A builder of 1U servers needs a dual-rotor 40 mm server fan. Six to eight stand side by side across each server and push air through heat sinks and drive bays. One rotor cannot overcome the resistance of these crowded machines. The fans run day and night, and a technician lifts out a failed one in minutes.

The bays already exist. Each is 40.5 mm wide and high and 56.5 mm long, with a gap low at one side, near the intake, for the leads. Rubber pins or push rivets hold the fan through its end faces. The server supplies 12 V and, for each rotor, a 25 kHz speed signal. It expects two pulses a turn back from each rotor. Its socket takes a keyed plug of 2 x 4 contacts at 2.54 mm.

The maker builds small fans. Its moulds can have side slides but no collapsing or unscrewing cores. Assembly is largely by hand, so parts that look alike both ways round must not fit both ways.

| Need | Target or limit |
|---|---|
| Yearly volume | 500,000 |
| Mounting, each end | four 3.5 mm holes on a 32 mm square |
| Free flow | at least 0.65 m³/min |
| Pressure at no flow | at least 400 Pa |
| Power at 12 V | at most 20 W |
| Mass | at most 100 g |
| Duty | continuous for five years, any attitude, air up to 55 °C |
| Jammed rotor | no damage with power on; restarts by itself |
| Plastics in the air path | UL 94 V-0 |
| Factory cost | at most 7 US dollars |

---

**What the bay and the airflow demand**

The fan is 40 x 40 x 56 mm. At 0.65 m³/min it passes 10.8 l/s, so every square millimetre of duct counts. The loads are small but fast: air thrust, unbalance and motor torque at about 15,500 rpm at the intake and 14,000 at the outlet. Both speeds are estimates still to be tested.

**1. Let the rotors turn against each other**

Two rotors turning the same way need vanes between them to straighten the swirl, and those vanes lose energy. If the second rotor turns the other way, it takes the swirl out itself and adds pressure.

This also suits the cost limit. Two identical motors standing back to back turn opposite ways in space. Turning the same way would need a second version of the motor, with its core upside down. The impellers and housings differ.

**2. Split the frame between the motors**

Each rotor is retained by a clip fitted from behind its motor base. A single 56 mm duct would close off that side, so there are two housings, 33 and 23 mm long, butted at a seam. Each stage can be run alone before joining.

The outlet motor's base lies 2 mm from the seam, because its shaft tail projects 1.9 mm. The inlet base lies 6 mm from it, which leaves room for leads.

**3. Spend the width on air**

- The bore is 37.6 mm at the seam and opens with 0.6° of draft. On the four flats the wall is only about 0.8 mm at the inlet mouth.
- The mouth flares into the corners to a radius of 20.5 mm. The mounting holes begin at 20.9 mm, so it can go no further.
- Impellers are 37 mm across. The tip gap is just over 0.37 mm at its smallest, at the outlet rotor's inner end. It grows to about 0.67 mm on the flats at the inlet rotor's outer end, and more in the flared corners.
- Seven vanes carry each motor. They are 0.9 mm thick and lean 50° along the inlet rotor's swirl. The annulus is π(18.8² − 12.4²) = 627 mm²; vanes and lead channel leave about 540 mm². At the target flow the air passes at 20 m/s.
- Five inlet blades, four outlet blades and seven vanes share no common factor, so the blades of a rotor never all meet vanes together.

**4. Blades that leave a simple mould**

Inlet blades are 20.8 mm long along the axis and outlet blades 14.3 mm. Each wraps 62° round the hub. Five blades stand 72° apart, so none hides another and two mould halves suffice. Six would stand 60° apart and overlap. The hub is filled out under each blade for the same reason.

**5. A cheap motor that always starts**

An outer rotor puts the magnet inside a steel cup, which holds it against centrifugal force, closes the magnetic path and carries the impeller.

A three-phase motor runs more smoothly but needs six power switches rather than four. The cost limit favours one phase: four teeth, a four-pole magnet and one Hall sensor. It also favours rubber-bonded ferrite over neodymium.

A single-phase motor has dead points. The air gap therefore narrows from 0.7 to 0.4 mm along each tooth's shoe, which parks the rotor 3° past them.

The core is 14 sheets of 0.5 mm M400-50A. Thinner sheet would lose less in eddy currents but need more strokes. Four coils of 50 turns measure 3.3 Ω. A jammed motor could draw 12 / 3.3 = 3.6 A, so the driver must limit each motor's supply current to 0.7 A, switch off a jammed motor and try again. Driver and Hall sensor aren't in the model yet: the board is bare.

**6. Bearings for five years**

Sleeve bearings are cheaper, but continuous warm running in any attitude favours balls. Each rotor has two 3 x 7 x 3 mm bearings in a brass tube. Moulded seats would need draft and would shrink unevenly; both brass seats are turned in one chucking.

A spring loads the bearings with about 3 N: 0.77 N/mm over 4 mm. Even the full 500 Pa over the whole rotor disc gives only 500 × π × 0.0185² = 0.54 N, so thrust cannot unload them. The spring has 0.6 mm left before going solid, which limits how far a shock lifts the rotor. A washer keeps the 6 mm clip off the standing outer ring. The shaft has a clip groove at each end: with only one, a shaft pressed in the wrong way round would leave the clip no place.

**7. Close the seam without screws**

Two latches replace a million or more screws a year. Each is 0.9 mm thick, 6 mm long and bends 0.34 mm: strain is 1.5 × 0.9 × 0.34 / 6² = 1.3%. Through a 4 mm flange it would be 2.9%, too much for glass-filled PBT, so the outlet flange is 6 mm thick at those corners. The chosen V0 grade's limit must still be shown to exceed 1.3%. Crush ribs on two pegs centre the halves.

**Making 500,000 a year**

- Housings: PBT-GF30 V0, moulded round their bearing tubes, with side slides for waist and barbs. Die-cast aluminium is about 1.7 times as dense and would use up much of the mass margin.
- Impellers: PBT-GF30 V0, in two-part moulds. The inlet's sprue is drilled away.
- Insulators: PA6 V0, moulded with thin walls.
- Tubes: C360 brass, turned, and grooved where the base grips them.
- Shafts: 420 stainless, turned, hardened and centreless ground to 2.99 mm.
- Bushes: C260 brass, turned, reamed and staked.
- Cups: DC01 steel, drawn, pierced and zinc plated.
- Laminations: stamped and interlocked in a progressive die.
- Springs: coiled 304 stainless wire.
- Boards: FR4 with 2 oz copper. Labels: die-cut PET.
- Bought: bearings, magnets, clips, washers, terminal pins, wire, leads, sleeve and plug.

**Building one fan**

1. Mould each housing round its tube. A 7 mm pin, 5 mm long, holds the tube by its 6.6 mm deep seat. The other seat is only 3 mm deep, so a tube the wrong way round stands 2 mm proud and stops the mould, which closes at low force.
2. Fit insulators and pins to the core, wind it, and solder on the board and leads.
3. Glue the stator to the tube. A peg sets the board's angle; two pins a quarter turn apart set the stator's. Push the leads into their grip.
4. Press shaft into bush and stake the bush into the cup. The press nest's 4.4 mm hole takes the bush's 4.3 mm nose but not its 4.95 mm spigot, so a bush the wrong way round stands 0.9 mm proud and keeps the guard from closing. Press on and heat-stake the impeller, then glue in the magnet.
5. Balance the rotor to G6.3 with putty at nose and rim.
6. Glue in the outer bearing and insert the rotor. From behind, add spring, second bearing, washer and clip.
7. Run each stage, then latch the housings together. Pegs at unlike distances allow one way round only.
8. Add label, sleeve and plug, and test.

**Check against the brief**

| Target | Verdict |
|---|---|
| Bay | Met: 40.1 mm over the label in 40.5, 56 mm long in 56.5; leads leave low at one side near the intake |
| Mounting holes | Met at both ends: four 3.5 mm holes on a 32 mm square |
| Plug and signals | Plug met; signals to be tested |
| Flow | To be tested; estimate 0.73 m³/min |
| Pressure | To be tested; estimate 500 Pa |
| Power | To be tested; 2 × 0.7 A × 12 V = 16.8 W by the driver's limit |
| Mass | Met by estimate, 80 g of 100 |
| Five years at 55 °C | To be tested; grease life at the bearings' running heat must be worked out first |
| Jammed rotor | To be tested |
| V-0 plastics | Not shown: housings, impellers and insulators are of V0 grades, but the rating must hold at their thinnest, 0.4 mm by the housings' mounting holes and 0.3 mm in the upper insulator, over the core's pegs; magnet rubber, lead insulation and boards to be tested |
| Moulds | Met: side slides only |
| Wrong-way assembly | Met for housings, boards, stators, bushes and bearing tubes, which go one way only, and for shafts, alike both ways round; open for cores, which upside down stand only 0.25 mm off the lower insulator: the winding jig must refuse them |
| Volume | Processes suit 500,000; line rate to be tested |
| Cost | Not costed; like motors, ferrite, one phase and latches serve it |

Before release, the shaft's grip in the bush must be tested. The groove hidden there takes 0.7 mm of it and leaves 3.05 − 0.7 = 2.35 mm.

These weak spots remain:

- Only butted flanges seal the seam.
- Just 0.4 mm of plastic separates the flared mouth from each mounting hole.
- The motor's rocking frequency is estimated at 530 Hz, only 3% above twice the inlet rotor's 258 turns a second. This stays open: vanes or motor base must be stiffened, or the speed changed, and a vibration test must prove it early.
- The fan is replaced, never repaired; a swap in minutes is still to be timed.

design.py (build123d, millimetres) builds the pieces and their assembly, and ends with product, the parts list, where each made piece names the folder of its shop programs. Its other words: bodies: what moves as one, the first standing still; joins: how the copies of a body hold; joints: a tree, each at 0 in the pose drawn; flexible: thin and springy; springs: their two ends; cables: drawn only; order: each copy with the way it comes from, and how far; show: about six seconds of the product at work; set: formed after fitting; yearly: how many are made in a year; spec: the ratings, loads, sizes and flows of such a product; tools: tool points with their payload.

FILE: design.py
"""Counter-rotating server fan, 40 x 40 x 56, 12 V 1.4 A: two latched stages with like motors, back to back."""
from collections import namedtuple
from math import cos, radians, sin, sqrt, tan

from build123d import *


# Housings: z = 0 is the seam, z points to the stage's open end, +X to the side of the leads.
SIZE, CORNER_R, EDGE_R = 40, 4, 0.3
HOLE_PITCH, HOLE_D = 32, 3.5  # fan 40 mounting face, for rubber pins or push rivets: the duct leaves no room for a nut
INLET_L, INLET_DUCT_R, INLET_FLANGE = 33, 21, 5
OUTLET_L, OUTLET_DUCT_R, OUTLET_FLANGE = 23, 20.4, 4
SEAM_FLANGE, LATCH_FLANGE = 4, 6
BORE_R, FLARE_R, FLARE_L, MOUTH = 18.8, 20.5, 3, 38.4
BOSS_D, BOSS_H, PAD_W, PAD_STEP = 4.8, 2, 13.6, 0.15  # bosses over the inlet housing's sockets, pads on the outlet housing's sides
MARK_D, MARK_DEPTH, MARK_AT = 2, 0.1, (12.4, 18.3)  # ejector marks
LABEL_L, LABEL_W, LABEL_T, LABEL_R = 26.5, 12, 0.1, 0.6
DRAFT = 0.6
SLOPE = tan(radians(DRAFT))
INLET_BASE, OUTLET_BASE, WALL = 6, 2, 1.2  # undersides of the motor bases
TUBE_BOSS_R, RIM_T, FILLET_R = 7.2, 0.9, 0.4
VANES, VANE_H, VANE_T, VANE_NOSE, VANE_ANGLE = 7, 3, 0.9, 0.7, 50  # they pair across the seam and lie along the inlet rotor's swirl
VANE_LEAN, VANE_W = tan(radians(VANE_ANGLE)), VANE_T / cos(radians(VANE_ANGLE))
VANE_FOOT = (-VANE_W / 2, 0)
VANE_TIP = (-VANE_W / 2 - (VANE_H - VANE_NOSE) * VANE_LEAN, VANE_H - VANE_NOSE)
LEAD_ANGLE, CHANNEL_W, CHANNEL_H, WINDOW_W, NOTCH_R, NOTCH_W = 35, 2.2, 2, 2.4, 22.6, 3
GRIP_R, GRIP_L, GRIP_W, GRIP_H = 14.5, 2, 1.6, 1.8  # strain relief: a slot that pinches four leads, two abreast
SOCKET_D, PEG_D, RIB_D, PEG_L = 2.4, 2.2, 2.6, 3  # four crush ribs on each peg centre the halves
PEGS = [(16, 16), (-15.4, -15.4)]  # unlike, so that the halves fit one way round only
CORING_D, CORING_AT, BOSS_CORING_D, BOSS_CORING_AT, BLIND_L = 2.2, (-17.3, 12.2), 1.8, (16, 15.3), 4.5
LATCH_X, LATCH_Y, LATCH_T, LATCH_W, LATCH_HEAD, BARB, LEAD_IN = 15, 17.3, 0.9, 4.4, 1.7, 0.45, (0.5, 1.2)
LATCH_L, LATCH_RAMP = LATCH_FLANGE, 20  # the barb springs right back, and its ramp takes up a thick flange; the pegs keep the seam tight
LATCH_WINDOW, WINDOW_DRAFT = (4.6, 2), 3

# Motors: z = 0 is the underside of the base
BEARING_BORE, BEARING_D, BEARING_W, INNER_RING_D, SHIELD_D = 3, 7, 3, 4.3, 5.7  # 683
SEAT_D = BEARING_D + 0.02  # the outer ring at the rotor's end is glued in, the other slides under the spring
TUBE_D, TUBE_L, TUBE_CHAMFER, LAND_D, LAND_Z = 8.6, 15.5, 0.2, 5.5, 6.6
KEY_Z, KEY_W, KEY_DEPTH = 0.7, 0.9, 0.2  # groove that locks the tube in the base
SPRING_D, SPRING_WIRE, SPRING_FREE = 6.7, 0.5, 7.6  # fitted 0.6 short of solid: a shock lifts the rotor no further
WASHER_D, WASHER_T = 4.5, 0.3
GROOVE_D, GROOVE_W, CLIP_D, CLIP_T = 2.3, 0.7, 6, 0.6  # DIN 6799
SHAFT_D, SHAFT_END, SHAFT_CHAMFER = BEARING_BORE - 0.01, -1.9, 0.25  # slides into the inner rings, which the spring holds against bush and clip
BOARD_D, BOARD_BORE, BOARD_Z, BOARD_T = 24, 8.8, 2.3, 0.8
LEAD_R, LEAD_PITCH, LEAD_HOLE = 9.3, 13, 0.7
DOWEL_R, DOWEL_ANGLE, DOWEL_D, DOWEL_HOLE = 9.6, 40, 1.2, 1.4  # a peg on the base sets the angle of board and stator
PIN_R, PIN_D, PIN_L, PIN_Z, PIN_ANGLES = 5.5, 0.6, 5, 1.7, (315, 225)  # a quarter turn apart: the stator fits its board one way only
PIN_HOLE, POST_D, TAIL_ROOM = PIN_D + 0.2, 1.5, (1.6, 1)
CORE_Z, SHEETS, SHEET_T = 7.4, 14, 0.5
CORE_R, SHOE_R, YOKE_R, TOOTH_W, SLOT_MOUTH = 9, 8.2, 5.4, 2.6, 1.6
RELIEF, SHOE_ANGLE = 0.3, 42  # the rotor turns anticlockwise; the gap narrows along each shoe, which parks it 3 degrees past the tooth
DIMPLE_R, DIMPLE_D, DIMPLE_H, DIMPLE_GRIP = 5.5, 1, 0.25, 0.02  # they lock the sheets into a pack, all the same way up
LINER_T, COLLAR_T, GUARD_R, COIL_T, WIRE_D = 0.6, 0.8, 8.4, 1.8, 0.22
PLAY = 0.05
CUP_D, CUP_T, CUP_R, CUP_Z, CUP_TOP = 22.8, 0.6, 1.5, 6.4, 18.2
MAGNET_D, MAGNET_BORE, MAGNET_Z = 21.55, 18.8, 5.4  # it stands out of the cup: the groove between it and the hub takes the rim's balancing putty
BUSH_D, BUSH_T, BUSH_BORE, SPIGOT_D, HEAD_D, HEAD_T = 7.5, 1.2, 2.97, 5, 6, 0.6
SPIGOT_BLANK = SPIGOT_D - PLAY
CORE_H, BOARD_TOP, CUP_UNDER = SHEETS * SHEET_T, BOARD_Z + BOARD_T, CUP_TOP - CUP_T
LEAD_ANGLES = [(k - 1.5) * LEAD_PITCH for k in range(4)]

# Impellers, in the motor's frame.
HUB_R, HUB_Z, HUB_WALL = 12.4, 5.2, 1.5
TIP_R, KINK_R, ROOT_R, ROOT_DROP = 18.5, 12, 8, 4.8
DOME_TOP, DOME_R, DOME_EDGE = 24, 23, 2.5
POCKETS, POCKET_D, POCKET_R, POCKET_ANGLE, POCKET_WALL = 5, 2.9, 7, -21, 0.9  # for the nose's balancing putty
HUB_RIB_W, HUB_RIB_L, HUB_GRIP = 1.5, 2.8, 0.04  # five ribs centre the hub on the cup
STUD_D, STUD_BLANK, STUD_HEAD_D, STUD_HEAD_T = 1.4, 1.25, 2.6, 0.4  # five studs are heat-staked inside the cup
INDEX_L, INDEX_W, INDEX_R, INDEX_ANGLE, RECESS = 2.4, 1.2, 4.2, -100, 0.9
GATE_D, GATE_DEPTH, SPOT_D = 3, 0.15, 1.4
CAP_TOP, CAP_EDGE, CAP_SEAT_R, PUTTY_R, PUTTY_SLOT = 20, 1.5, 6, 9.2, (4, 1.6)  # outlet hub
SHADOW_R, SHADOW_SLOPE = HUB_R + 0.05, tan(radians(1.5))  # the hub under each blade tapers toward its rim
# wrap: degrees from top to rim, its sign is the hand; offset: of the top edge from the axis; edge, thick: measured round the axis
Blades = namedtuple("Blades", "count top wrap camber offset edge thick")
INLET_BLADES = Blades(5, 26, -62, 0.35, 3.7, 0.8, 1.6)
OUTLET_BLADES = Blades(4, 19.5, 62, -0.15, 2, 1.1, 1.8)

LEAD_D, SLEEVE_D, SLEEVE_T = 0.9, 4.2, 0.4  # 28 AWG
LEAD_COLOURS = ["black", "red", "yellow", "blue", "grey", "white", "green", "orange"]  # ground, 12 V, tacho and control of each motor
LAY = (0, 2, 1, 3, 5, 4, 6, 7)  # their places round the bundle
PLUG_L, PLUG_PITCH, PLUG_KEY, PLUG_AT = 14, 2.54, (6, 3.7, 1), (62, 56)  # keyed 2 x 4 crimp housing on the 0.1 inch grid


def polar(r, angle, z=0):
    return Vector(r * cos(radians(angle)), r * sin(radians(angle)), z)


def spun(*points, arc=360, rounded=None):
    """A body of revolution from (r, z) points; rounded gives the radius at some of them, by their number."""
    with BuildPart() as body:
        with BuildSketch(Plane.XZ) as section:
            Polygon(*points, align=None)
            for k, radius in (rounded or {}).items():
                fillet(section.vertices().sort_by_distance(points[k])[0], radius)
        revolve(axis=Axis.Z, revolution_arc=arc)
    return body.part


def ring(outer_d, inner_d, z0, z1):
    return spun((inner_d / 2, z0), (outer_d / 2, z0), (outer_d / 2, z1), (inner_d / 2, z1))


def casing(length, duct_r, end_flange, seam_flanges):
    """The square frame with a round waist between its flanges; seam_flanges: the thickness at each corner."""
    out, lean = SIZE * 0.75, (SIZE * 0.75 - duct_r) * tan(radians(1))
    with BuildPart() as body:
        with BuildSketch():
            RectangleRounded(SIZE, SIZE, CORNER_R)
        extrude(amount=length)
        fillet(body.edges().filter_by(Plane.XY), EDGE_R)
        for k, low in enumerate(seam_flanges):
            high = length - end_flange
            waist = spun((duct_r, low), (out, low - lean), (out, high + lean), (duct_r, high), arc=90, rounded={0: EDGE_R, 3: EDGE_R})
            add(waist.rotate(Axis.Z, 90 * k), mode=Mode.SUBTRACT)
    return body.part


def inlet_casing():
    with BuildPart() as body:
        add(casing(INLET_L, INLET_DUCT_R, INLET_FLANGE, [SEAM_FLANGE] * 4))
        with BuildPart(mode=Mode.PRIVATE) as boss:
            with BuildSketch(Plane.XY.offset(1)):
                with Locations((HOLE_PITCH / 2, HOLE_PITCH / 2)):
                    Circle(BOSS_D / 2)
                    Rectangle(BOSS_D / 2, BOSS_D / 2, align=Align.MAX)
            extrude(amount=SEAM_FLANGE + BOSS_H - 1)
            fillet(boss.edges().group_by(Axis.Z)[-1], BOSS_H / 2)
        with PolarLocations(0, 4):
            add(boss.part)
    return body.part


def outlet_casing():
    with BuildPart() as body:
        add(casing(OUTLET_L, OUTLET_DUCT_R, OUTLET_FLANGE, [SEAM_FLANGE, LATCH_FLANGE] * 2))
        with BuildSketch(Plane.XY.offset(1)):
            with PolarLocations(SIZE / 2 - 1, 4):
                Trapezoid(PAD_W + 4, 2, 45, rotation=-90)
        extrude(amount=OUTLET_L - 2)
        with BuildPart(mode=Mode.PRIVATE) as step:  # each pad falls away to a step at the end flange
            with BuildSketch(Plane.XZ):
                side, end = SIZE / 2, OUTLET_L - OUTLET_FLANGE
                Polygon((side, LATCH_FLANGE), (side + 1, LATCH_FLANGE), (side + 1, end), (side - PAD_STEP, end), align=None)
            extrude(amount=PAD_W, both=True)
        with PolarLocations(0, 4):
            add(step.part, mode=Mode.SUBTRACT)
    return body.part


def strut(*corners):
    """From the motor base to the duct, along +X; its section has these (y, z) corners."""
    with BuildPart() as body:
        with BuildSketch(Plane.YZ):
            Polygon(*corners, align=None)
        extrude(amount=SIZE / 2)
        add(ring(2 * BORE_R + WALL, 2 * HUB_R - WALL, 0, VANE_H), mode=Mode.INTERSECT)
    return body.part


def lead_room(base, angle):
    """The hollow under the motor base, its window to the board, the channel, barred but for the grip, and the notch where the leads turn into the waist."""
    r = HUB_R - WALL
    with BuildPart() as room:
        add(spun((0, 0), (r, 0), (r - base * SLOPE, base), (0, base), rounded={2: FILLET_R}))
        with BuildSketch():
            Rectangle(NOTCH_R, CHANNEL_W, align=(Align.MIN, Align.CENTER))
        extrude(amount=CHANNEL_H, taper=DRAFT)
        with BuildSketch():
            SlotCenterPoint((NOTCH_R + NOTCH_W, 0), (NOTCH_R, 0), NOTCH_W)
        extrude(amount=SEAM_FLANGE, taper=DRAFT)
        with BuildSketch(Plane.XY.offset(CHANNEL_H)):
            with Locations((GRIP_R, 0)):
                Rectangle(GRIP_L, 2 * CHANNEL_W)
        extrude(amount=-CHANNEL_H, taper=DRAFT, mode=Mode.SUBTRACT)
        with Locations((GRIP_R, 0, GRIP_H / 2)):
            Box(GRIP_L + 1, GRIP_W, GRIP_H)
        with BuildSketch(Plane.XY.offset(base)):
            SlotArc(Edge.make_circle(LEAD_R, start_angle=LEAD_ANGLES[0], end_angle=LEAD_ANGLES[-1]), WINDOW_W)
        extrude(amount=WALL)
    return room.part.rotate(Axis.Z, angle)


def housing(outside, length, base, angle):
    """What both housings share: duct, flared mouth, motor base on vanes, lead channel, mounting holes."""
    floor, seat, throat = base + WALL, base + BOARD_Z, length - FLARE_L
    rim = HUB_R - seat * SLOPE
    with BuildPart() as body:
        add(outside)
        add(spun((0, 0), (BORE_R, 0), (BORE_R + length * SLOPE, length), (0, length)), mode=Mode.SUBTRACT)
        with BuildPart(mode=Mode.SUBTRACT):
            with BuildSketch(Plane.XY.offset(length)):
                Rectangle(MOUTH, MOUTH)
            extrude(amount=-FLARE_L, taper=2)
            add(spun((0, throat), (BORE_R, throat), (FLARE_R, length), (0, length)), mode=Mode.INTERSECT)
        add(spun((0, 0), (HUB_R, 0), (rim, seat), (rim - RIM_T, seat), (rim - RIM_T, floor), (TUBE_BOSS_R, floor), (TUBE_BOSS_R, seat), (0, seat),
                 rounded={4: FILLET_R, 5: FILLET_R}))
        nose, side = ((VANE_TIP[0], VANE_H), VANE_TIP), CHANNEL_W / 2 + RIM_T
        with PolarLocations(0, VANES, angle):
            add(strut(VANE_FOOT, (VANE_W / 2, 0), (VANE_W / 2 - VANE_H * VANE_LEAN, VANE_H), *nose))
        with PolarLocations(0, 1, angle):  # the first one is faired round the lead channel
            add(strut((-side, 0), (side, 0), (side, VANE_H - VANE_NOSE), (side - VANE_NOSE, VANE_H), *nose))
        with BuildSketch(Plane.XY.offset(floor)):
            with Locations(polar(DOWEL_R, angle + DOWEL_ANGLE)):
                Circle(DOWEL_D / 2)
        extrude(amount=BOARD_TOP + EDGE_R - WALL)
        chamfer(body.edges(Select.LAST).sort_by(Axis.Z)[-1], EDGE_R)
        with Locations([polar(PIN_R, angle + a, seat) for a in PIN_ANGLES]):  # for the pins' soldered tails
            Cylinder(TAIL_ROOM[0] / 2, TAIL_ROOM[1], align=(Align.CENTER, Align.CENTER, Align.MAX), mode=Mode.SUBTRACT)
        add(lead_room(base, angle), mode=Mode.SUBTRACT)
        add(Pos(Z=base) * tube_blank(), mode=Mode.SUBTRACT)
        with BuildSketch(Plane.XY.offset(length)):
            with GridLocations(HOLE_PITCH, HOLE_PITCH, 2, 2):
                Circle(HOLE_D / 2)
        extrude(amount=-INLET_FLANGE - 1, mode=Mode.SUBTRACT)
        with BuildSketch(Plane.XY.offset(length)):
            for x, y in (MARK_AT, MARK_AT[::-1]):
                with GridLocations(2 * x, 2 * y, 2, 2):
                    Circle(MARK_D / 2)
        extrude(amount=-MARK_DEPTH, mode=Mode.SUBTRACT)
    return body.part


def latch_relief():
    """The room behind a latch's barb."""
    with BuildPart() as room:
        with BuildSketch(Plane.YZ.offset(LATCH_X)) as section:
            back, low = LATCH_Y + LATCH_T, -LATCH_L - tan(radians(LATCH_RAMP))
            Polygon((back, 0), (back, -LATCH_L), (back + 1, low), (SIZE, low), (SIZE, 0), align=None)
            fillet(section.vertices().sort_by_distance((back, 0))[0], FILLET_R)
        extrude(amount=LATCH_W / 2, both=True)
    return room.part


def make_inlet_housing():
    with BuildPart() as latch:
        with BuildSketch():
            with Locations((LATCH_X, LATCH_Y)):
                Rectangle(LATCH_W, LATCH_T + BARB, align=(Align.CENTER, Align.MIN))
        extrude(amount=-LATCH_L - LATCH_HEAD, taper=DRAFT)
        chamfer(latch.edges().group_by(Axis.Z)[0].sort_by(Axis.Y)[-1], *LEAD_IN, reference=latch.faces().sort_by(Axis.Z)[0])
        add(latch_relief(), mode=Mode.SUBTRACT)
    with BuildPart() as body:
        add(housing(inlet_casing(), INLET_L, INLET_BASE, LEAD_ANGLE))
        with BuildSketch():
            with Locations([(x, -y) for x, y in PEGS]):
                Circle(SOCKET_D / 2)
            with PolarLocations(0, 2), Locations(BOSS_CORING_AT):
                Circle(BOSS_CORING_D / 2)
        extrude(amount=BLIND_L, taper=DRAFT, mode=Mode.SUBTRACT)
        with PolarLocations(0, 2):
            add(latch.part)
    return body.part


def make_outlet_housing():
    with BuildPart() as body:
        add(housing(outlet_casing(), OUTLET_L, OUTLET_BASE, -LEAD_ANGLE))  # its mouth is like the inlet's
        with BuildSketch(Plane.XY.offset(LATCH_FLANGE)):  # windows for the latches
            with PolarLocations(0, 2), Locations((LATCH_X, -LATCH_Y - LATCH_T - PLAY)):
                Rectangle(*LATCH_WINDOW, align=(Align.CENTER, Align.MIN))
        extrude(amount=-LATCH_FLANGE, taper=-WINDOW_DRAFT, mode=Mode.SUBTRACT)
        with BuildSketch():  # the thick corner that has no notch is cored
            with Locations(CORING_AT):
                Circle(CORING_D / 2)
        extrude(amount=BLIND_L, taper=DRAFT, mode=Mode.SUBTRACT)
        with BuildSketch():
            with Locations(PEGS):
                Circle(PEG_D / 2)
        extrude(amount=-PEG_L, taper=DRAFT)
        chamfer(body.edges().group_by(Axis.Z)[0], EDGE_R)
        with BuildSketch():
            with Locations(PEGS):
                RegularPolygon(RIB_D / 2, 4)
        extrude(amount=2 * EDGE_R - PEG_L, taper=DRAFT)
    return body.part


def blade(blades, shadow=False):
    """One blade, overlong at both ends; or its shadow, the room between it and the hub's rim."""
    _, top, wrap, camber, offset, edge, thick = blades
    side, steps = (1 if wrap < 0 else -1), 8
    with BuildPart() as body:
        for s in (k / steps for k in range(steps + 1)):
            turn, t = wrap * (s + camber * s * (1 - s)), edge + (thick - edge) * sqrt(4 * s * (1 - s))
            if shadow:
                edges = (turn, offset - edge / 2), (side * 4 * s, offset)
            else:
                edges = (turn, offset - (edge + t) / 2), (turn, offset - (edge - t) / 2)
            reach = (6, 26)
            a, b = ([Vector(x, side * y).rotate(Axis.Z, angle) for x in reach] for angle, y in edges)
            with BuildSketch(Plane.XY.offset(top + s * (HUB_Z - top))):
                Polygon(*[*a, *b[::-1]][::side], align=None)
        loft()
    return body.part


def blade_ring(top, r, slope=0):
    """What the blades sweep out to r; the top edge slopes down to the hub."""
    return spun((ROOT_R, HUB_Z), (r, HUB_Z), (r + (top - HUB_Z) * slope, top), (KINK_R, top), (ROOT_R, top - ROOT_DROP))


def hub_room(top, staked):
    """The seat for the rotor cup, up to top, less its ribs and studs. Before staking, the studs are thinner, and longer by the heads' plastic."""
    r, grip, shoulder = CUP_D / 2 + PLAY, CUP_D / 2 - HUB_GRIP, CUP_UNDER - CUP_R
    stud, head_d = (STUD_D, STUD_HEAD_D) if staked else (STUD_BLANK, STUD_BLANK)
    head = (STUD_HEAD_T * STUD_HEAD_D**2 + CUP_T * (STUD_D**2 - stud**2)) / head_d**2
    with BuildPart() as room:
        add(spun((0, HUB_Z), (r + (CUP_TOP - CUP_R - HUB_Z) * SLOPE, HUB_Z), (r + (CUP_TOP - CUP_R - top) * SLOPE, top), (0, top)))
        with BuildPart(mode=Mode.SUBTRACT):
            low = shoulder - HUB_RIB_L
            with BuildSketch(Plane.XY.offset(low)):
                with PolarLocations(CUP_D / 2, POCKETS, POCKET_ANGLE + 180 / POCKETS):
                    Rectangle(1, HUB_RIB_W)
            extrude(amount=top - low, taper=-1)
            add(spun((0, low), (grip, low), (grip, shoulder), (grip - (top - shoulder) * SLOPE, top), (0, top)), mode=Mode.SUBTRACT)
        for d, z, length in ((stud, CUP_TOP, CUP_T), (head_d, CUP_UNDER, head)):
            with BuildSketch(Plane.XY.offset(z)):
                with PolarLocations(POCKET_R, POCKETS, POCKET_ANGLE):
                    Circle(d / 2)
            extrude(amount=-length, mode=Mode.SUBTRACT)
    return room.part


def dome(top, radius):
    with BuildPart() as ball:
        with Locations((0, 0, top - radius)):
            Sphere(radius)
    return ball.part


def hub(top):
    return spun((0, HUB_Z), (HUB_R, HUB_Z), (HUB_R - (top - HUB_Z) * SLOPE, top), (0, top))


def bladed(hub_body, room, blades):
    """Blades on a hub. The hub is filled out under each blade, so that it leaves the mould."""
    count, top = blades[:2]
    with BuildPart() as body:
        add(hub_body)
        with PolarLocations(0, count):
            add(blade(blades, shadow=True) & blade_ring(top, SHADOW_R, SHADOW_SLOPE))
        with PolarLocations(0, count):
            add(blade(blades) & blade_ring(top, TIP_R))
        add(room, mode=Mode.SUBTRACT)
    return body.part


def inlet_hub_room(staked):
    with BuildPart() as room:
        add(hub_room(DOME_TOP, staked))
        add(dome(DOME_TOP - HUB_WALL, DOME_R - HUB_WALL), mode=Mode.INTERSECT)
        with BuildSketch(Plane.XY.offset(CUP_TOP)):  # the pockets' bosses rest on the cup
            with PolarLocations(POCKET_R, POCKETS, POCKET_ANGLE):
                Circle(POCKET_D / 2 + POCKET_WALL)
        extrude(amount=DOME_TOP - CUP_TOP, taper=-1, mode=Mode.SUBTRACT)
    return room.part


def make_inlet_impeller(staked=True):
    with BuildPart() as nose:
        add(hub(DOME_TOP + 1))
        add(dome(DOME_TOP, DOME_R), mode=Mode.INTERSECT)
        fillet(nose.edges().filter_by(GeomType.CIRCLE).filter_by(Plane.XY).sort_by(Axis.Z)[-1], DOME_EDGE)
    with BuildPart() as body:
        add(bladed(nose.part, inlet_hub_room(staked), INLET_BLADES))
        with BuildSketch(Plane.XY.offset(CUP_TOP + POCKET_WALL)):
            with PolarLocations(POCKET_R, POCKETS, POCKET_ANGLE):
                Circle(POCKET_D / 2)
        extrude(amount=DOME_TOP - CUP_TOP - POCKET_WALL, taper=-1, mode=Mode.SUBTRACT)
        with BuildSketch(Plane.XY.offset(DOME_TOP)):
            with PolarLocations(INDEX_R, 1, INDEX_ANGLE):
                SlotOverall(INDEX_L, INDEX_W)
        extrude(amount=-RECESS, mode=Mode.SUBTRACT)
        with Locations((0, 0, DOME_TOP)):
            Hole(GATE_D / 2, GATE_DEPTH)
        spot, floor = SPOT_D / 2, DOME_TOP - GATE_DEPTH  # the sprue is drilled away
        add(spun((0, floor - spot / tan(radians(59))), (spot, floor), (0, floor)), mode=Mode.SUBTRACT)
    return body.part


def outlet_hub_room(staked):
    with BuildPart() as room:
        add(hub_room(CUP_TOP, staked))
        add(spun((0, CUP_TOP), (CAP_SEAT_R, CUP_TOP), (CAP_SEAT_R - 1, CAP_TOP - 1), (0, CAP_TOP - 1)))
    return room.part

def make_outlet_impeller(staked=True):
    with BuildPart() as cap:
        add(hub(CAP_TOP))
        fillet(cap.edges().sort_by(Axis.Z)[-1], CAP_EDGE)
    with BuildPart() as body:
        add(bladed(cap.part, outlet_hub_room(staked), OUTLET_BLADES))
        with BuildSketch(Plane.XY.offset(CAP_TOP)):  # for balancing putty
            with PolarLocations(PUTTY_R, 2 * OUTLET_BLADES.count):
                SlotOverall(*PUTTY_SLOT, rotation=90)
        extrude(amount=-RECESS, mode=Mode.SUBTRACT)
    return body.part


def cup_form(d, top, radius):
    return spun((0, CUP_Z), (d / 2, CUP_Z), (d / 2, top), (0, top), rounded={2: radius})

def make_rotor_cup():
    with BuildPart() as body:
        add(cup_form(CUP_D, CUP_TOP, CUP_R + CUP_T))
        add(cup_form(CUP_D - 2 * CUP_T, CUP_UNDER, CUP_R), mode=Mode.SUBTRACT)
        Hole(SPIGOT_D / 2)
        with PolarLocations(POCKET_R, POCKETS, POCKET_ANGLE):
            Hole(STUD_D / 2)
    return body.part


def make_magnet():
    """Glued in with epoxy for 120 C, on a mandrel that centres it and stops on the cup's rim."""
    return ring(MAGNET_D, MAGNET_BORE, MAGNET_Z, CUP_UNDER - CUP_R)


def make_bush(staked=True):
    """Its nose bears on the inner ring alone. Before staking, the spigot is thinner, and longer by the head's metal."""
    spigot, d = (SPIGOT_D, HEAD_D) if staked else (SPIGOT_BLANK, SPIGOT_BLANK)
    head = (HEAD_T * (HEAD_D**2 - BUSH_BORE**2) + CUP_T * (SPIGOT_D**2 - spigot**2)) / (d**2 - BUSH_BORE**2)
    with BuildPart() as body:
        add(ring(INNER_RING_D, BUSH_BORE, TUBE_L, CUP_UNDER - BUSH_T))
        add(ring(BUSH_D, BUSH_BORE, CUP_UNDER - BUSH_T, CUP_UNDER))
        add(ring(spigot, BUSH_BORE, CUP_UNDER, CUP_TOP))
        add(ring(d, BUSH_BORE, CUP_TOP, CUP_TOP + head))
    return body.part


def make_shaft():
    """Alike both ways round: the bush hides the second groove."""
    r, c, top, groove = SHAFT_D / 2, SHAFT_CHAMFER, CUP_TOP + HEAD_T, -WASHER_T - CLIP_T
    with BuildPart() as body:
        add(spun((0, SHAFT_END), (r - c, SHAFT_END), (r, SHAFT_END + c), (r, top - c), (r - c, top), (0, top)))
        for z in (groove, top + SHAFT_END - groove - GROOVE_W):
            add(ring(BEARING_D, GROOVE_D, z, z + GROOVE_W), mode=Mode.SUBTRACT)
    return body.part


def tube_blank():
    with BuildPart() as body:
        Cylinder(TUBE_D / 2, TUBE_L, align=(Align.CENTER, Align.CENTER, Align.MIN))
        add(ring(TUBE_D + 1, TUBE_D - 2 * KEY_DEPTH, KEY_Z, KEY_Z + KEY_W), mode=Mode.SUBTRACT)
    return body.part


def make_bearing_tube():
    seat, land, shoulder, c = SEAT_D / 2, LAND_D / 2, TUBE_L - BEARING_W, TUBE_CHAMFER
    with BuildPart() as body:
        add(tube_blank())
        add(spun((0, 0), (seat + c, 0), (seat, c), (seat, LAND_Z), (land, LAND_Z), (land, shoulder), (seat, shoulder),
                 (seat, TUBE_L - c), (seat + c, TUBE_L), (0, TUBE_L)), mode=Mode.SUBTRACT)
        chamfer(body.edges().group_by(Axis.Z)[-1].sort_by(SortBy.RADIUS)[-1], c)
    return body.part


def make_inner_ring():
    return ring(INNER_RING_D, BEARING_BORE, 0, BEARING_W)


def make_outer_ring():
    with BuildPart() as body:
        add(ring(BEARING_D, SHIELD_D, 0, BEARING_W))
        add(ring(SHIELD_D, INNER_RING_D + 0.1, 0.3, BEARING_W - 0.3))  # balls and shields
    return body.part


def make_spring():
    return ring(SPRING_D, SPRING_D - 2 * SPRING_WIRE, 0, LAND_Z - BEARING_W)


def make_washer():
    return ring(WASHER_D, BEARING_BORE + PLAY, 0, WASHER_T)


def make_clip():
    with BuildPart() as body:
        with BuildSketch():
            Circle(CLIP_D / 2)
            Circle(GROOVE_D / 2, mode=Mode.SUBTRACT)
            Rectangle(CLIP_D, 0.85 * GROOVE_D, align=(Align.MIN, Align.CENTER), mode=Mode.SUBTRACT)
        extrude(amount=CLIP_T)
    return body.part


def slots(inset=0, mouths=True):
    """The four winding slots, drawn in by inset."""
    with BuildSketch() as shape:
        Circle(SHOE_R - inset)
        Circle(YOKE_R + inset, mode=Mode.SUBTRACT)
        with PolarLocations(0, 2, angular_range=180):
            Rectangle(2 * CORE_R, TOOTH_W + 2 * inset, mode=Mode.SUBTRACT)
        fillet(shape.vertices(), 0.3)
        if mouths:
            with PolarLocations(SHOE_R + 0.4, 4, 45):
                Rectangle(3, SLOT_MOUTH)
    return shape.sketch


def core_outline():
    with BuildSketch() as shape:
        with BuildLine():
            for a in range(0, 360, 90):
                ThreePointArc(polar(CORE_R - RELIEF, a - SHOE_ANGLE), polar(CORE_R - RELIEF / 2, a), polar(CORE_R, a + SHOE_ANGLE))
                Line(polar(CORE_R, a + SHOE_ANGLE), polar(CORE_R - RELIEF, a + 90 - SHOE_ANGLE))
        make_face()
    return shape.sketch


def make_lamination():
    with BuildPart() as body:
        with BuildSketch():
            add(core_outline())
            add(slots(), mode=Mode.SUBTRACT)
            Circle((TUBE_D + PLAY) / 2, mode=Mode.SUBTRACT)
        extrude(amount=SHEET_T)
        for z, d, mode in ((0, DIMPLE_D, Mode.SUBTRACT), (SHEET_T, DIMPLE_D + DIMPLE_GRIP, Mode.ADD)):  # the punch's pit below, the die's wider peg above
            with BuildSketch(Plane.XY.offset(z)):
                with PolarLocations(DIMPLE_R, 4):
                    Circle(d / 2)
            extrude(amount=DIMPLE_H, mode=mode)
    return body.part


def insulator(collar_h):
    """z = 0 lies on the stack. The liners of the two halves meet in the slots; collar and guards keep the coils on the teeth."""
    inset, bore, liner_l = PLAY + LINER_T, TUBE_D / 2 + 2 * PLAY, CORE_H / 2 - PLAY
    with BuildPart() as body:
        add(ring(2 * GUARD_R, 2 * bore, 0, LINER_T))
        add(ring(2 * GUARD_R, 2 * (SHOE_R - inset), 0, LINER_T + COIL_T))
        add(spun((bore, LINER_T), (bore + COLLAR_T, LINER_T), (bore + COLLAR_T - PLAY, collar_h), (bore + PLAY, collar_h)))
        extrude(slots(PLAY, mouths=False), -liner_l, taper=DRAFT)
        extrude(slots(inset), collar_h, mode=Mode.SUBTRACT)
        extrude(slots(inset), -liner_l, taper=-DRAFT, mode=Mode.SUBTRACT)
    return body.part


def make_upper_insulator():
    """It takes the pegs of the last sheet."""
    with BuildPart() as body:
        add(insulator(LINER_T + COIL_T))
        with BuildSketch():
            with PolarLocations(DIMPLE_R, 4):
                Circle(DIMPLE_D / 2 + 2 * PLAY)
        extrude(amount=DIMPLE_H + PLAY, mode=Mode.SUBTRACT)
    return body.part


def make_lower_insulator():
    """Its collar stands on the board. The terminal posts are part of the collar, which leaves the slots to the winding needle."""
    posts = [Rot(Z=-a) * Pos(X=PIN_R) for a in PIN_ANGLES]
    with BuildPart() as body:
        add(insulator(CORE_Z - BOARD_TOP))
        with BuildSketch(Plane.XY.offset(LINER_T + COIL_T)):  # room to wrap the wire's ends
            with Locations(posts):
                Rectangle(2 * POST_D, 2 * POST_D)
        extrude(amount=CORE_Z, mode=Mode.SUBTRACT)
        with BuildSketch():
            with Locations(posts):
                Circle(POST_D / 2)
        extrude(amount=LINER_T + COIL_T)
        with Locations(posts), Locations((0, 0, CORE_Z - PIN_Z - PIN_L)):
            Cylinder(PIN_D / 2, PIN_L, align=(Align.CENTER, Align.CENTER, Align.MIN), mode=Mode.SUBTRACT)
    return body.part


def make_pin():
    with BuildPart() as body:
        Cylinder(PIN_D / 2, PIN_L, align=(Align.CENTER, Align.CENTER, Align.MIN))
    return body.part


def make_winding():
    """Four coils of 50 turns in series, in alternate senses; each end is wrapped round a pin.
    Current that enters by the first pin makes the tooth on +X a north pole."""
    inset, middle = PLAY + LINER_T, CORE_Z + CORE_H / 2
    wide, high, wrap_z = TOOTH_W + 2 * inset, CORE_H + 2 * LINER_T, CORE_Z - LINER_T - COIL_T - 0.5
    coil_r = (YOKE_R + SHOE_R) / 2
    with BuildPart() as coil:
        with BuildSketch(Plane.YZ):
            with Locations((0, middle)):
                RectangleRounded(wide + 2 * COIL_T, high + 2 * COIL_T, COIL_T)
                Rectangle(wide, high, mode=Mode.SUBTRACT)
        extrude(amount=CORE_R)
        add(ring(2 * (SHOE_R - inset - PLAY), 2 * (YOKE_R + inset + PLAY), 0, CUP_TOP), mode=Mode.INTERSECT)
    with BuildPart() as body:
        with PolarLocations(0, 4):
            add(coil.part)
        with BuildSketch(Plane.XZ):  # from coil to coil
            with Locations((coil_r - 0.4, middle + high / 2 + 0.5)):
                Circle(WIRE_D / 2)
        revolve(axis=Axis.Z, revolution_arc=270)
        for pin_angle, coil_angle in zip(PIN_ANGLES, (360, 270)):
            add(Pos(polar(PIN_R, pin_angle)) * ring(PIN_D + 2 * WIRE_D + 0.1, PIN_D, wrap_z - 0.4, wrap_z + 0.4))
            end = polar(coil_r, coil_angle, wrap_z + 1)
            start = polar(PIN_R + 0.2, pin_angle + 4.5, wrap_z - 0.1)
            add(Solid.make_cylinder(WIRE_D / 2, (end - start).length, Plane(start, z_dir=end - start)))
    return body.part


def make_board():
    with BuildPart() as body:
        with BuildSketch():
            Circle(BOARD_D / 2)
            Circle(BOARD_BORE / 2, mode=Mode.SUBTRACT)
            with Locations([polar(LEAD_R, a) for a in LEAD_ANGLES]):
                Circle(LEAD_HOLE / 2, mode=Mode.SUBTRACT)
            with Locations([polar(PIN_R, a) for a in PIN_ANGLES]):
                Circle(PIN_HOLE / 2, mode=Mode.SUBTRACT)
            with Locations(polar(DOWEL_R, DOWEL_ANGLE)):
                Circle(DOWEL_HOLE / 2, mode=Mode.SUBTRACT)
        extrude(amount=BOARD_T)
    return body.part


def make_label():
    with BuildPart() as body:
        with BuildSketch():
            RectangleRounded(LABEL_L, LABEL_W, LABEL_R)
        extrude(amount=LABEL_T)
    return body.part


def make_plug():
    with BuildPart() as body:
        Box(PLUG_L, 4 * PLUG_PITCH, 2 * PLUG_PITCH, align=(Align.MIN, Align.CENTER, Align.CENTER))
        with Locations((PLUG_L, 0, PLUG_PITCH)):
            Box(*PLUG_KEY, align=(Align.MAX, Align.CENTER, Align.MIN))
        for x, mouth, depth in ((0, 1.8, 3), (PLUG_L, 1, -6)):
            with BuildSketch(Plane.YZ.offset(x)):
                with GridLocations(PLUG_PITCH, PLUG_PITCH, 4, 2):
                    Rectangle(mouth, mouth)
            extrude(amount=depth, mode=Mode.SUBTRACT)
    return body.part


# Places
SEAM = Vector(INLET_L, 0, SIZE / 2)
INLET = Plane(SEAM, x_dir=(0, 1, 0), z_dir=(-1, 0, 0)).location
OUTLET = Plane(SEAM, x_dir=(0, 1, 0), z_dir=(1, 0, 0)).location
MOTORS = [INLET * Pos(Z=INLET_BASE) * Rot(Z=LEAD_ANGLE), OUTLET * Pos(Z=OUTLET_BASE) * Rot(Z=-LEAD_ANGLE)]
ROTORS = [INLET * Pos(Z=INLET_BASE), OUTLET * Pos(Z=OUTLET_BASE)]
PLUG = Pos(*PLUG_AT, PLUG_PITCH)

# The bundle leaves by the notch, runs forward in the far lower corner of the waist, and turns out into the sleeve.
channel = lambda r, z: (INLET * Pos(polar(r, LEAD_ANGLE, z))).position
BARE_RUN = Edge.make_spline([channel(NOTCH_R - 1, 0.4), channel(NOTCH_R - 0.1, 2.5), channel(NOTCH_R, 6),
                             (19, 18.2, 6), (11, 18.5, 5.6), (7, 23, 5.2), (5.4, 34, 4.8), (4.2, 45, 4.8)])
SLEEVE_RUN = Edge.make_spline([BARE_RUN @ 1, (5.8, 53, 6.5), (9.7, 60, 10.5), (13.8, 64, 17), (22, 66, 22), (33, 63, 16), (42, 59, 7),
                               PLUG.position - Vector(8, 0, 0)], tangents=[BARE_RUN % 1, (1, 0, 0)], scale=False)


def make_sleeve():
    with BuildPart() as body:
        with BuildSketch(Plane(SLEEVE_RUN @ 0, z_dir=SLEEVE_RUN % 0)):
            Circle(SLEEVE_D / 2)
            Circle(SLEEVE_D / 2 - SLEEVE_T, mode=Mode.SUBTRACT)
        sweep(path=SLEEVE_RUN)
    return body.part


def lead(k):
    """Lead k, from its pad on a board through the grip to its contact in the plug; in the bundle, seven lie round the first."""
    motor, way = divmod(k, 4)
    pad = MOTORS[motor] * Pos(polar(LEAD_R, LEAD_ANGLES[way], BOARD_Z))
    down = -Plane(pad).z_dir
    grip = MOTORS[motor] * Pos(GRIP_R, GRIP_W / 2 * (way // 2 - 0.5), GRIP_H / 2 * (0.5 + (way in (1, 2))) - (INLET_BASE, OUTLET_BASE)[motor])
    points = [(pad.position, down), (pad.position + down * BOARD_Z, down)]
    points += [((grip * Pos(X=x)).position, Plane(grip).x_dir) for x in (-2 * GRIP_L, 2 * GRIP_L)]
    offset = polar(1.15 * LEAD_D * (k > 0), LAY[k] * 360 / 7 - 15)
    across = Vector(1, 0, 0)
    for run, share in [(run, n / 14) for run in (BARE_RUN, SLEEVE_RUN) for n in range(14)] + [(SLEEVE_RUN, 1)]:
        at, along = run @ share, run % share
        across = (across - along * across.dot(along)).normalized()
        points.append((at + across * offset.X + along.cross(across) * offset.Y, along))
    points += [((PLUG * Pos(x, (way - 1.5) * PLUG_PITCH, (motor - 0.5) * PLUG_PITCH)).position, Vector(1, 0, 0)) for x in (-1, 3)]
    return [["frame", list(at), list(along)] for at, along in points]


if __name__ == "__main__":
    tube, spring, washer, clip, shaft, bush = make_bearing_tube(), make_spring(), make_washer(), make_clip(), make_shaft(), make_bush()
    inner, outer, cup, magnet, board, pin = make_inner_ring(), make_outer_ring(), make_rotor_cup(), make_magnet(), make_board(), make_pin()
    lamination, upper, lower, winding = make_lamination(), make_upper_insulator(), make_lower_insulator(), make_winding()
    seats = [m * Pos(Z=z) for m in MOTORS for z in (0, TUBE_L - BEARING_W)]
    assembly = Compound(children=[
        INLET * make_inlet_housing(),  # Inlet housing-1
        OUTLET * make_outlet_housing(),  # Outlet housing-1
        ROTORS[0] * make_inlet_impeller(),  # Inlet impeller-1
        ROTORS[1] * make_outlet_impeller(),  # Outlet impeller-1
        *[m * tube for m in MOTORS],  # Bearing tube
        *[s * inner for s in seats],  # Bearing inner ring
        *[s * outer for s in seats],  # Bearing outer ring
        *[m * Pos(Z=BEARING_W) * spring for m in MOTORS],  # Preload spring
        *[m * shaft for m in MOTORS],  # Shaft
        *[m * Pos(Z=-WASHER_T) * washer for m in MOTORS],  # Shim washer
        *[m * Pos(Z=-WASHER_T - CLIP_T) * clip for m in MOTORS],  # E-clip
        *[m * bush for m in MOTORS],  # Bush
        *[r * cup for r in ROTORS],  # Rotor cup
        *[m * magnet for m in MOTORS],  # Ring magnet
        *[m * Pos(Z=CORE_Z + n * SHEET_T) * lamination for m in MOTORS for n in range(SHEETS)],  # Lamination
        *[m * Pos(Z=CORE_Z + CORE_H) * upper for m in MOTORS],  # Upper insulator
        *[m * Pos(Z=CORE_Z) * Rot(X=180) * lower for m in MOTORS],  # Lower insulator
        *[m * Pos(polar(PIN_R, a, PIN_Z)) * pin for m in MOTORS for a in PIN_ANGLES],  # Terminal pin
        *[m * winding for m in MOTORS],  # Winding
        *[m * Pos(Z=BOARD_Z) * board for m in MOTORS],  # Driver board
        Pos(INLET_FLANGE + LABEL_L / 2, -SIZE / 2, SIZE / 2) * Rot(X=90) * make_label(),  # Label-1
        make_sleeve(),  # Sleeve-1
        PLUG * make_plug(),  # Plug-1
    ])


def stage(n, end, out):
    """The rotor's copies, the joins and the steps of stage n, whose open end faces out."""
    housing_, impeller = f"{end} housing-1", f"{end} impeller-1"
    tube, shaft, bush, cup, magnet, spring, washer, clip, upper, lower, winding, board = (f"{name}-{n}" for name in (
        "Bearing tube", "Shaft", "Bush", "Rotor cup", "Ring magnet", "Preload spring", "Shim washer", "E-clip",
        "Upper insulator", "Lower insulator", "Winding", "Driver board"))
    inner, outer, pins = ([f"{name}-{2 * n - 1}", f"{name}-{2 * n}"] for name in ("Bearing inner ring", "Bearing outer ring", "Terminal pin"))
    sheets = [f"Lamination-{(n - 1) * SHEETS + k + 1}" for k in range(SHEETS)]
    back, side = [-v for v in out], -Plane(MOTORS[n - 1]).x_dir
    put = lambda way, *copies: {"put": list(copies), "from": way, "travel": 35}
    joins = [[tube, housing_, "overmould"], [shaft, bush, "press"], [bush, cup, "stake"], [magnet, cup, "glue"],
             [impeller, cup, "press"], [impeller, cup, "stake"],
             [clip, shaft, "snap"], [winding, upper, "tie"], [winding, lower, "tie"], [outer[1], tube, "glue"],
             *[[a, b, "press"] for a, b in zip(sheets, sheets[1:])], *[[sheet, tube, "glue"] for sheet in sheets],
             *[[p, other, how] for p in pins for other, how in ((lower, "press"), (winding, "solder"), (board, "solder"))]]
    pack = [{"put": sheets[:1]}, *[put(out, sheet) for sheet in sheets[1:]]]  # in the die, each sheet is pressed onto the one before
    stator = [{"put": [lower]}, {"group": f"{end} pack", "steps": pack}, put(out, f"@{end} pack"), put(out, upper), put(back, *pins),
              {"put": [winding], "in_place": "wound"}, put(back, board)]  # its four leads are soldered in here, and later pushed into the grip
    # The shaft is in the bush before that is staked. The whole rotor is balanced to G6.3 at nose and rim; its few mg of putty are left out
    rotor = [{"put": [cup]}, {"group": f"{end} spindle", "steps": [{"put": [shaft]}, put(out, bush)]}, put(back, f"@{end} spindle"),
             put(out, impeller), put(back, magnet)]
    steps = [{"put": [tube]}, put(back, housing_),
             {"group": f"{end} stator", "steps": stator}, put(out, f"@{end} stator"), put(out, inner[1], outer[1]),
             {"group": f"{end} balanced rotor", "steps": rotor}, put(out, f"@{end} balanced rotor"),
             put(back, spring), put(back, inner[0], outer[0]), put(back, washer),
             {"put": [clip], "path": [list(side * 4), [20 * v for v in back]]}]
    return [impeller, cup, magnet, bush, shaft, washer, clip, *inner], joins, steps


inlet_rotor, inlet_joins, inlet_steps = stage(1, "Inlet", [-1, 0, 0])
outlet_rotor, outlet_joins, outlet_steps = stage(2, "Outlet", [1, 0, 0])
moulded = lambda folder, material="PBT-GF30 V0", finish="#1b1d22 plastic": {"folder": folder, "material": material, "finish": finish}

product = {
    "name": "Counter-rotating server fan 40 x 56, 12 V 16.8 W 26 CFM 500 Pa",
    "yearly": 500000,
    "pieces": {
        "Inlet housing": moulded("inlet_housing"),
        "Outlet housing": moulded("outlet_housing"),
        "Inlet impeller": {**moulded("inlet_impeller"), "set": True},
        "Outlet impeller": {**moulded("outlet_impeller"), "set": True},
        "Upper insulator": moulded("upper_insulator", "PA6 V0", "white plastic"),
        "Lower insulator": moulded("lower_insulator", "PA6 V0", "white plastic"),
        "Bearing tube": {"folder": "bearing_tube", "material": "brass C360", "finish": "brass"},
        "Shaft": {"folder": "shaft", "material": "stainless steel 420", "finish": "stainless steel"},
        "Bush": {"folder": "bush", "material": "brass C260", "finish": "brass", "set": True},
        "Rotor cup": {"folder": "rotor_cup", "material": "steel DC01", "finish": "zinc steel"},
        "Lamination": {"folder": "lamination", "material": "electrical steel M400-50A", "finish": "steel"},
        "Preload spring": {"folder": "preload_spring", "material": "stainless steel 304", "finish": "stainless steel"},
        "Driver board": {"folder": "driver_board", "material": "FR4", "finish": "green plastic"},
        "Label": {"folder": "label", "material": "PET", "finish": "white plastic"},
        "Bearing inner ring": {"bought": "BEARING 683"},
        "Bearing outer ring": {"bought": "BEARING 683"},
        "E-clip": {"bought": "DIN6799 2.3"},
        "Shim washer": {"bought": "shim washer 3 x 4.5 x 0.3", "material": "stainless steel 304", "finish": "stainless steel"},
        "Ring magnet": {"bought": "rubber-bonded ferrite ring magnet 21.55 x 18.8 x 10.7, four poles, 0.27 T", "material": "ferrite", "finish": "dark grey plastic", "grams": 3.4},
        "Winding": {"bought": "enamelled copper wire 0.2, class 155, 4 x 50 turns, 3.3 ohm", "material": "copper", "finish": "copper", "grams": 1.7},
        "Terminal pin": {"bought": "knurled terminal pin 0.6 x 5, tinned brass", "material": "brass C260", "finish": "tin"},
        "Sleeve": {"bought": "heat-shrink sleeve 4.2 x 0.4", "material": "rubber", "finish": "#2a2d30 rubber", "flexible": True, "grams": 0.4},
        "Plug": {"bought": "keyed crimp plug 2 x 4, 2.54 mm, 3 A contacts", "material": "PA6", "finish": "black plastic", "grams": 1},
    },
    "bodies": {"frame": ["Inlet housing-1", "Outlet housing-1"], "inlet rotor": inlet_rotor, "outlet rotor": outlet_rotor},
    "joins": [*inlet_joins, *outlet_joins, *[["Inlet housing-1", "Outlet housing-1", how] for how in ("press", "snap")],  # pegs and latches
              ["Label-1", "Inlet housing-1", "glue"]],
    "joints": [
        {"name": "inlet spin", "type": "hinge", "on": "frame", "moves": "inlet rotor", "at": list(SEAM), "axis": [-1, 0, 0]},
        {"name": "outlet spin", "type": "hinge", "on": "frame", "moves": "outlet rotor", "at": list(SEAM), "axis": [1, 0, 0]},
    ],
    "springs": [{"copy": f"Preload spring-{n}", "from": ["frame", list((m * Pos(Z=LAND_Z)).position)], "to": ["frame", list((m * Pos(Z=BEARING_W)).position)]}
                for n, m in enumerate(MOTORS, 1)],
    "cables": [{"d": LEAD_D, "finish": f"{colour} plastic", "through": lead(k)} for k, colour in enumerate(LEAD_COLOURS)],
    "order": [*inlet_steps, {"group": "outlet stage", "steps": outlet_steps}, {"put": ["@outlet stage"], "from": [1, 0, 0], "travel": 20},
              {"put": ["Label-1"], "from": [0, -1, 0], "travel": 10},
              {"put": ["Sleeve-1"], "from": [0, 1, 0], "travel": 20},  # slid along the leads and shrunk
              {"put": ["Plug-1"], "from": [1, 0, 0], "travel": 20}],
    "show": [{"move": {"inlet spin": 2880, "outlet spin": 2880}, "seconds": 6, "steady": True}],
    "spec": {
        "size": [INLET_L + OUTLET_L, None, SIZE], "grams": 80, "volts": 12, "watts": 16.8,
        "mates": [["Inlet housing-1", "fan 40"], ["Outlet housing-1", "fan 40"]],
        "swap": {"pull": [0, 0, 1], "grip": "Inlet housing-1", "tools": True},
        "air": {"in": [-1, 0, 0], "watts": 125, "rise": 15},
    },
}
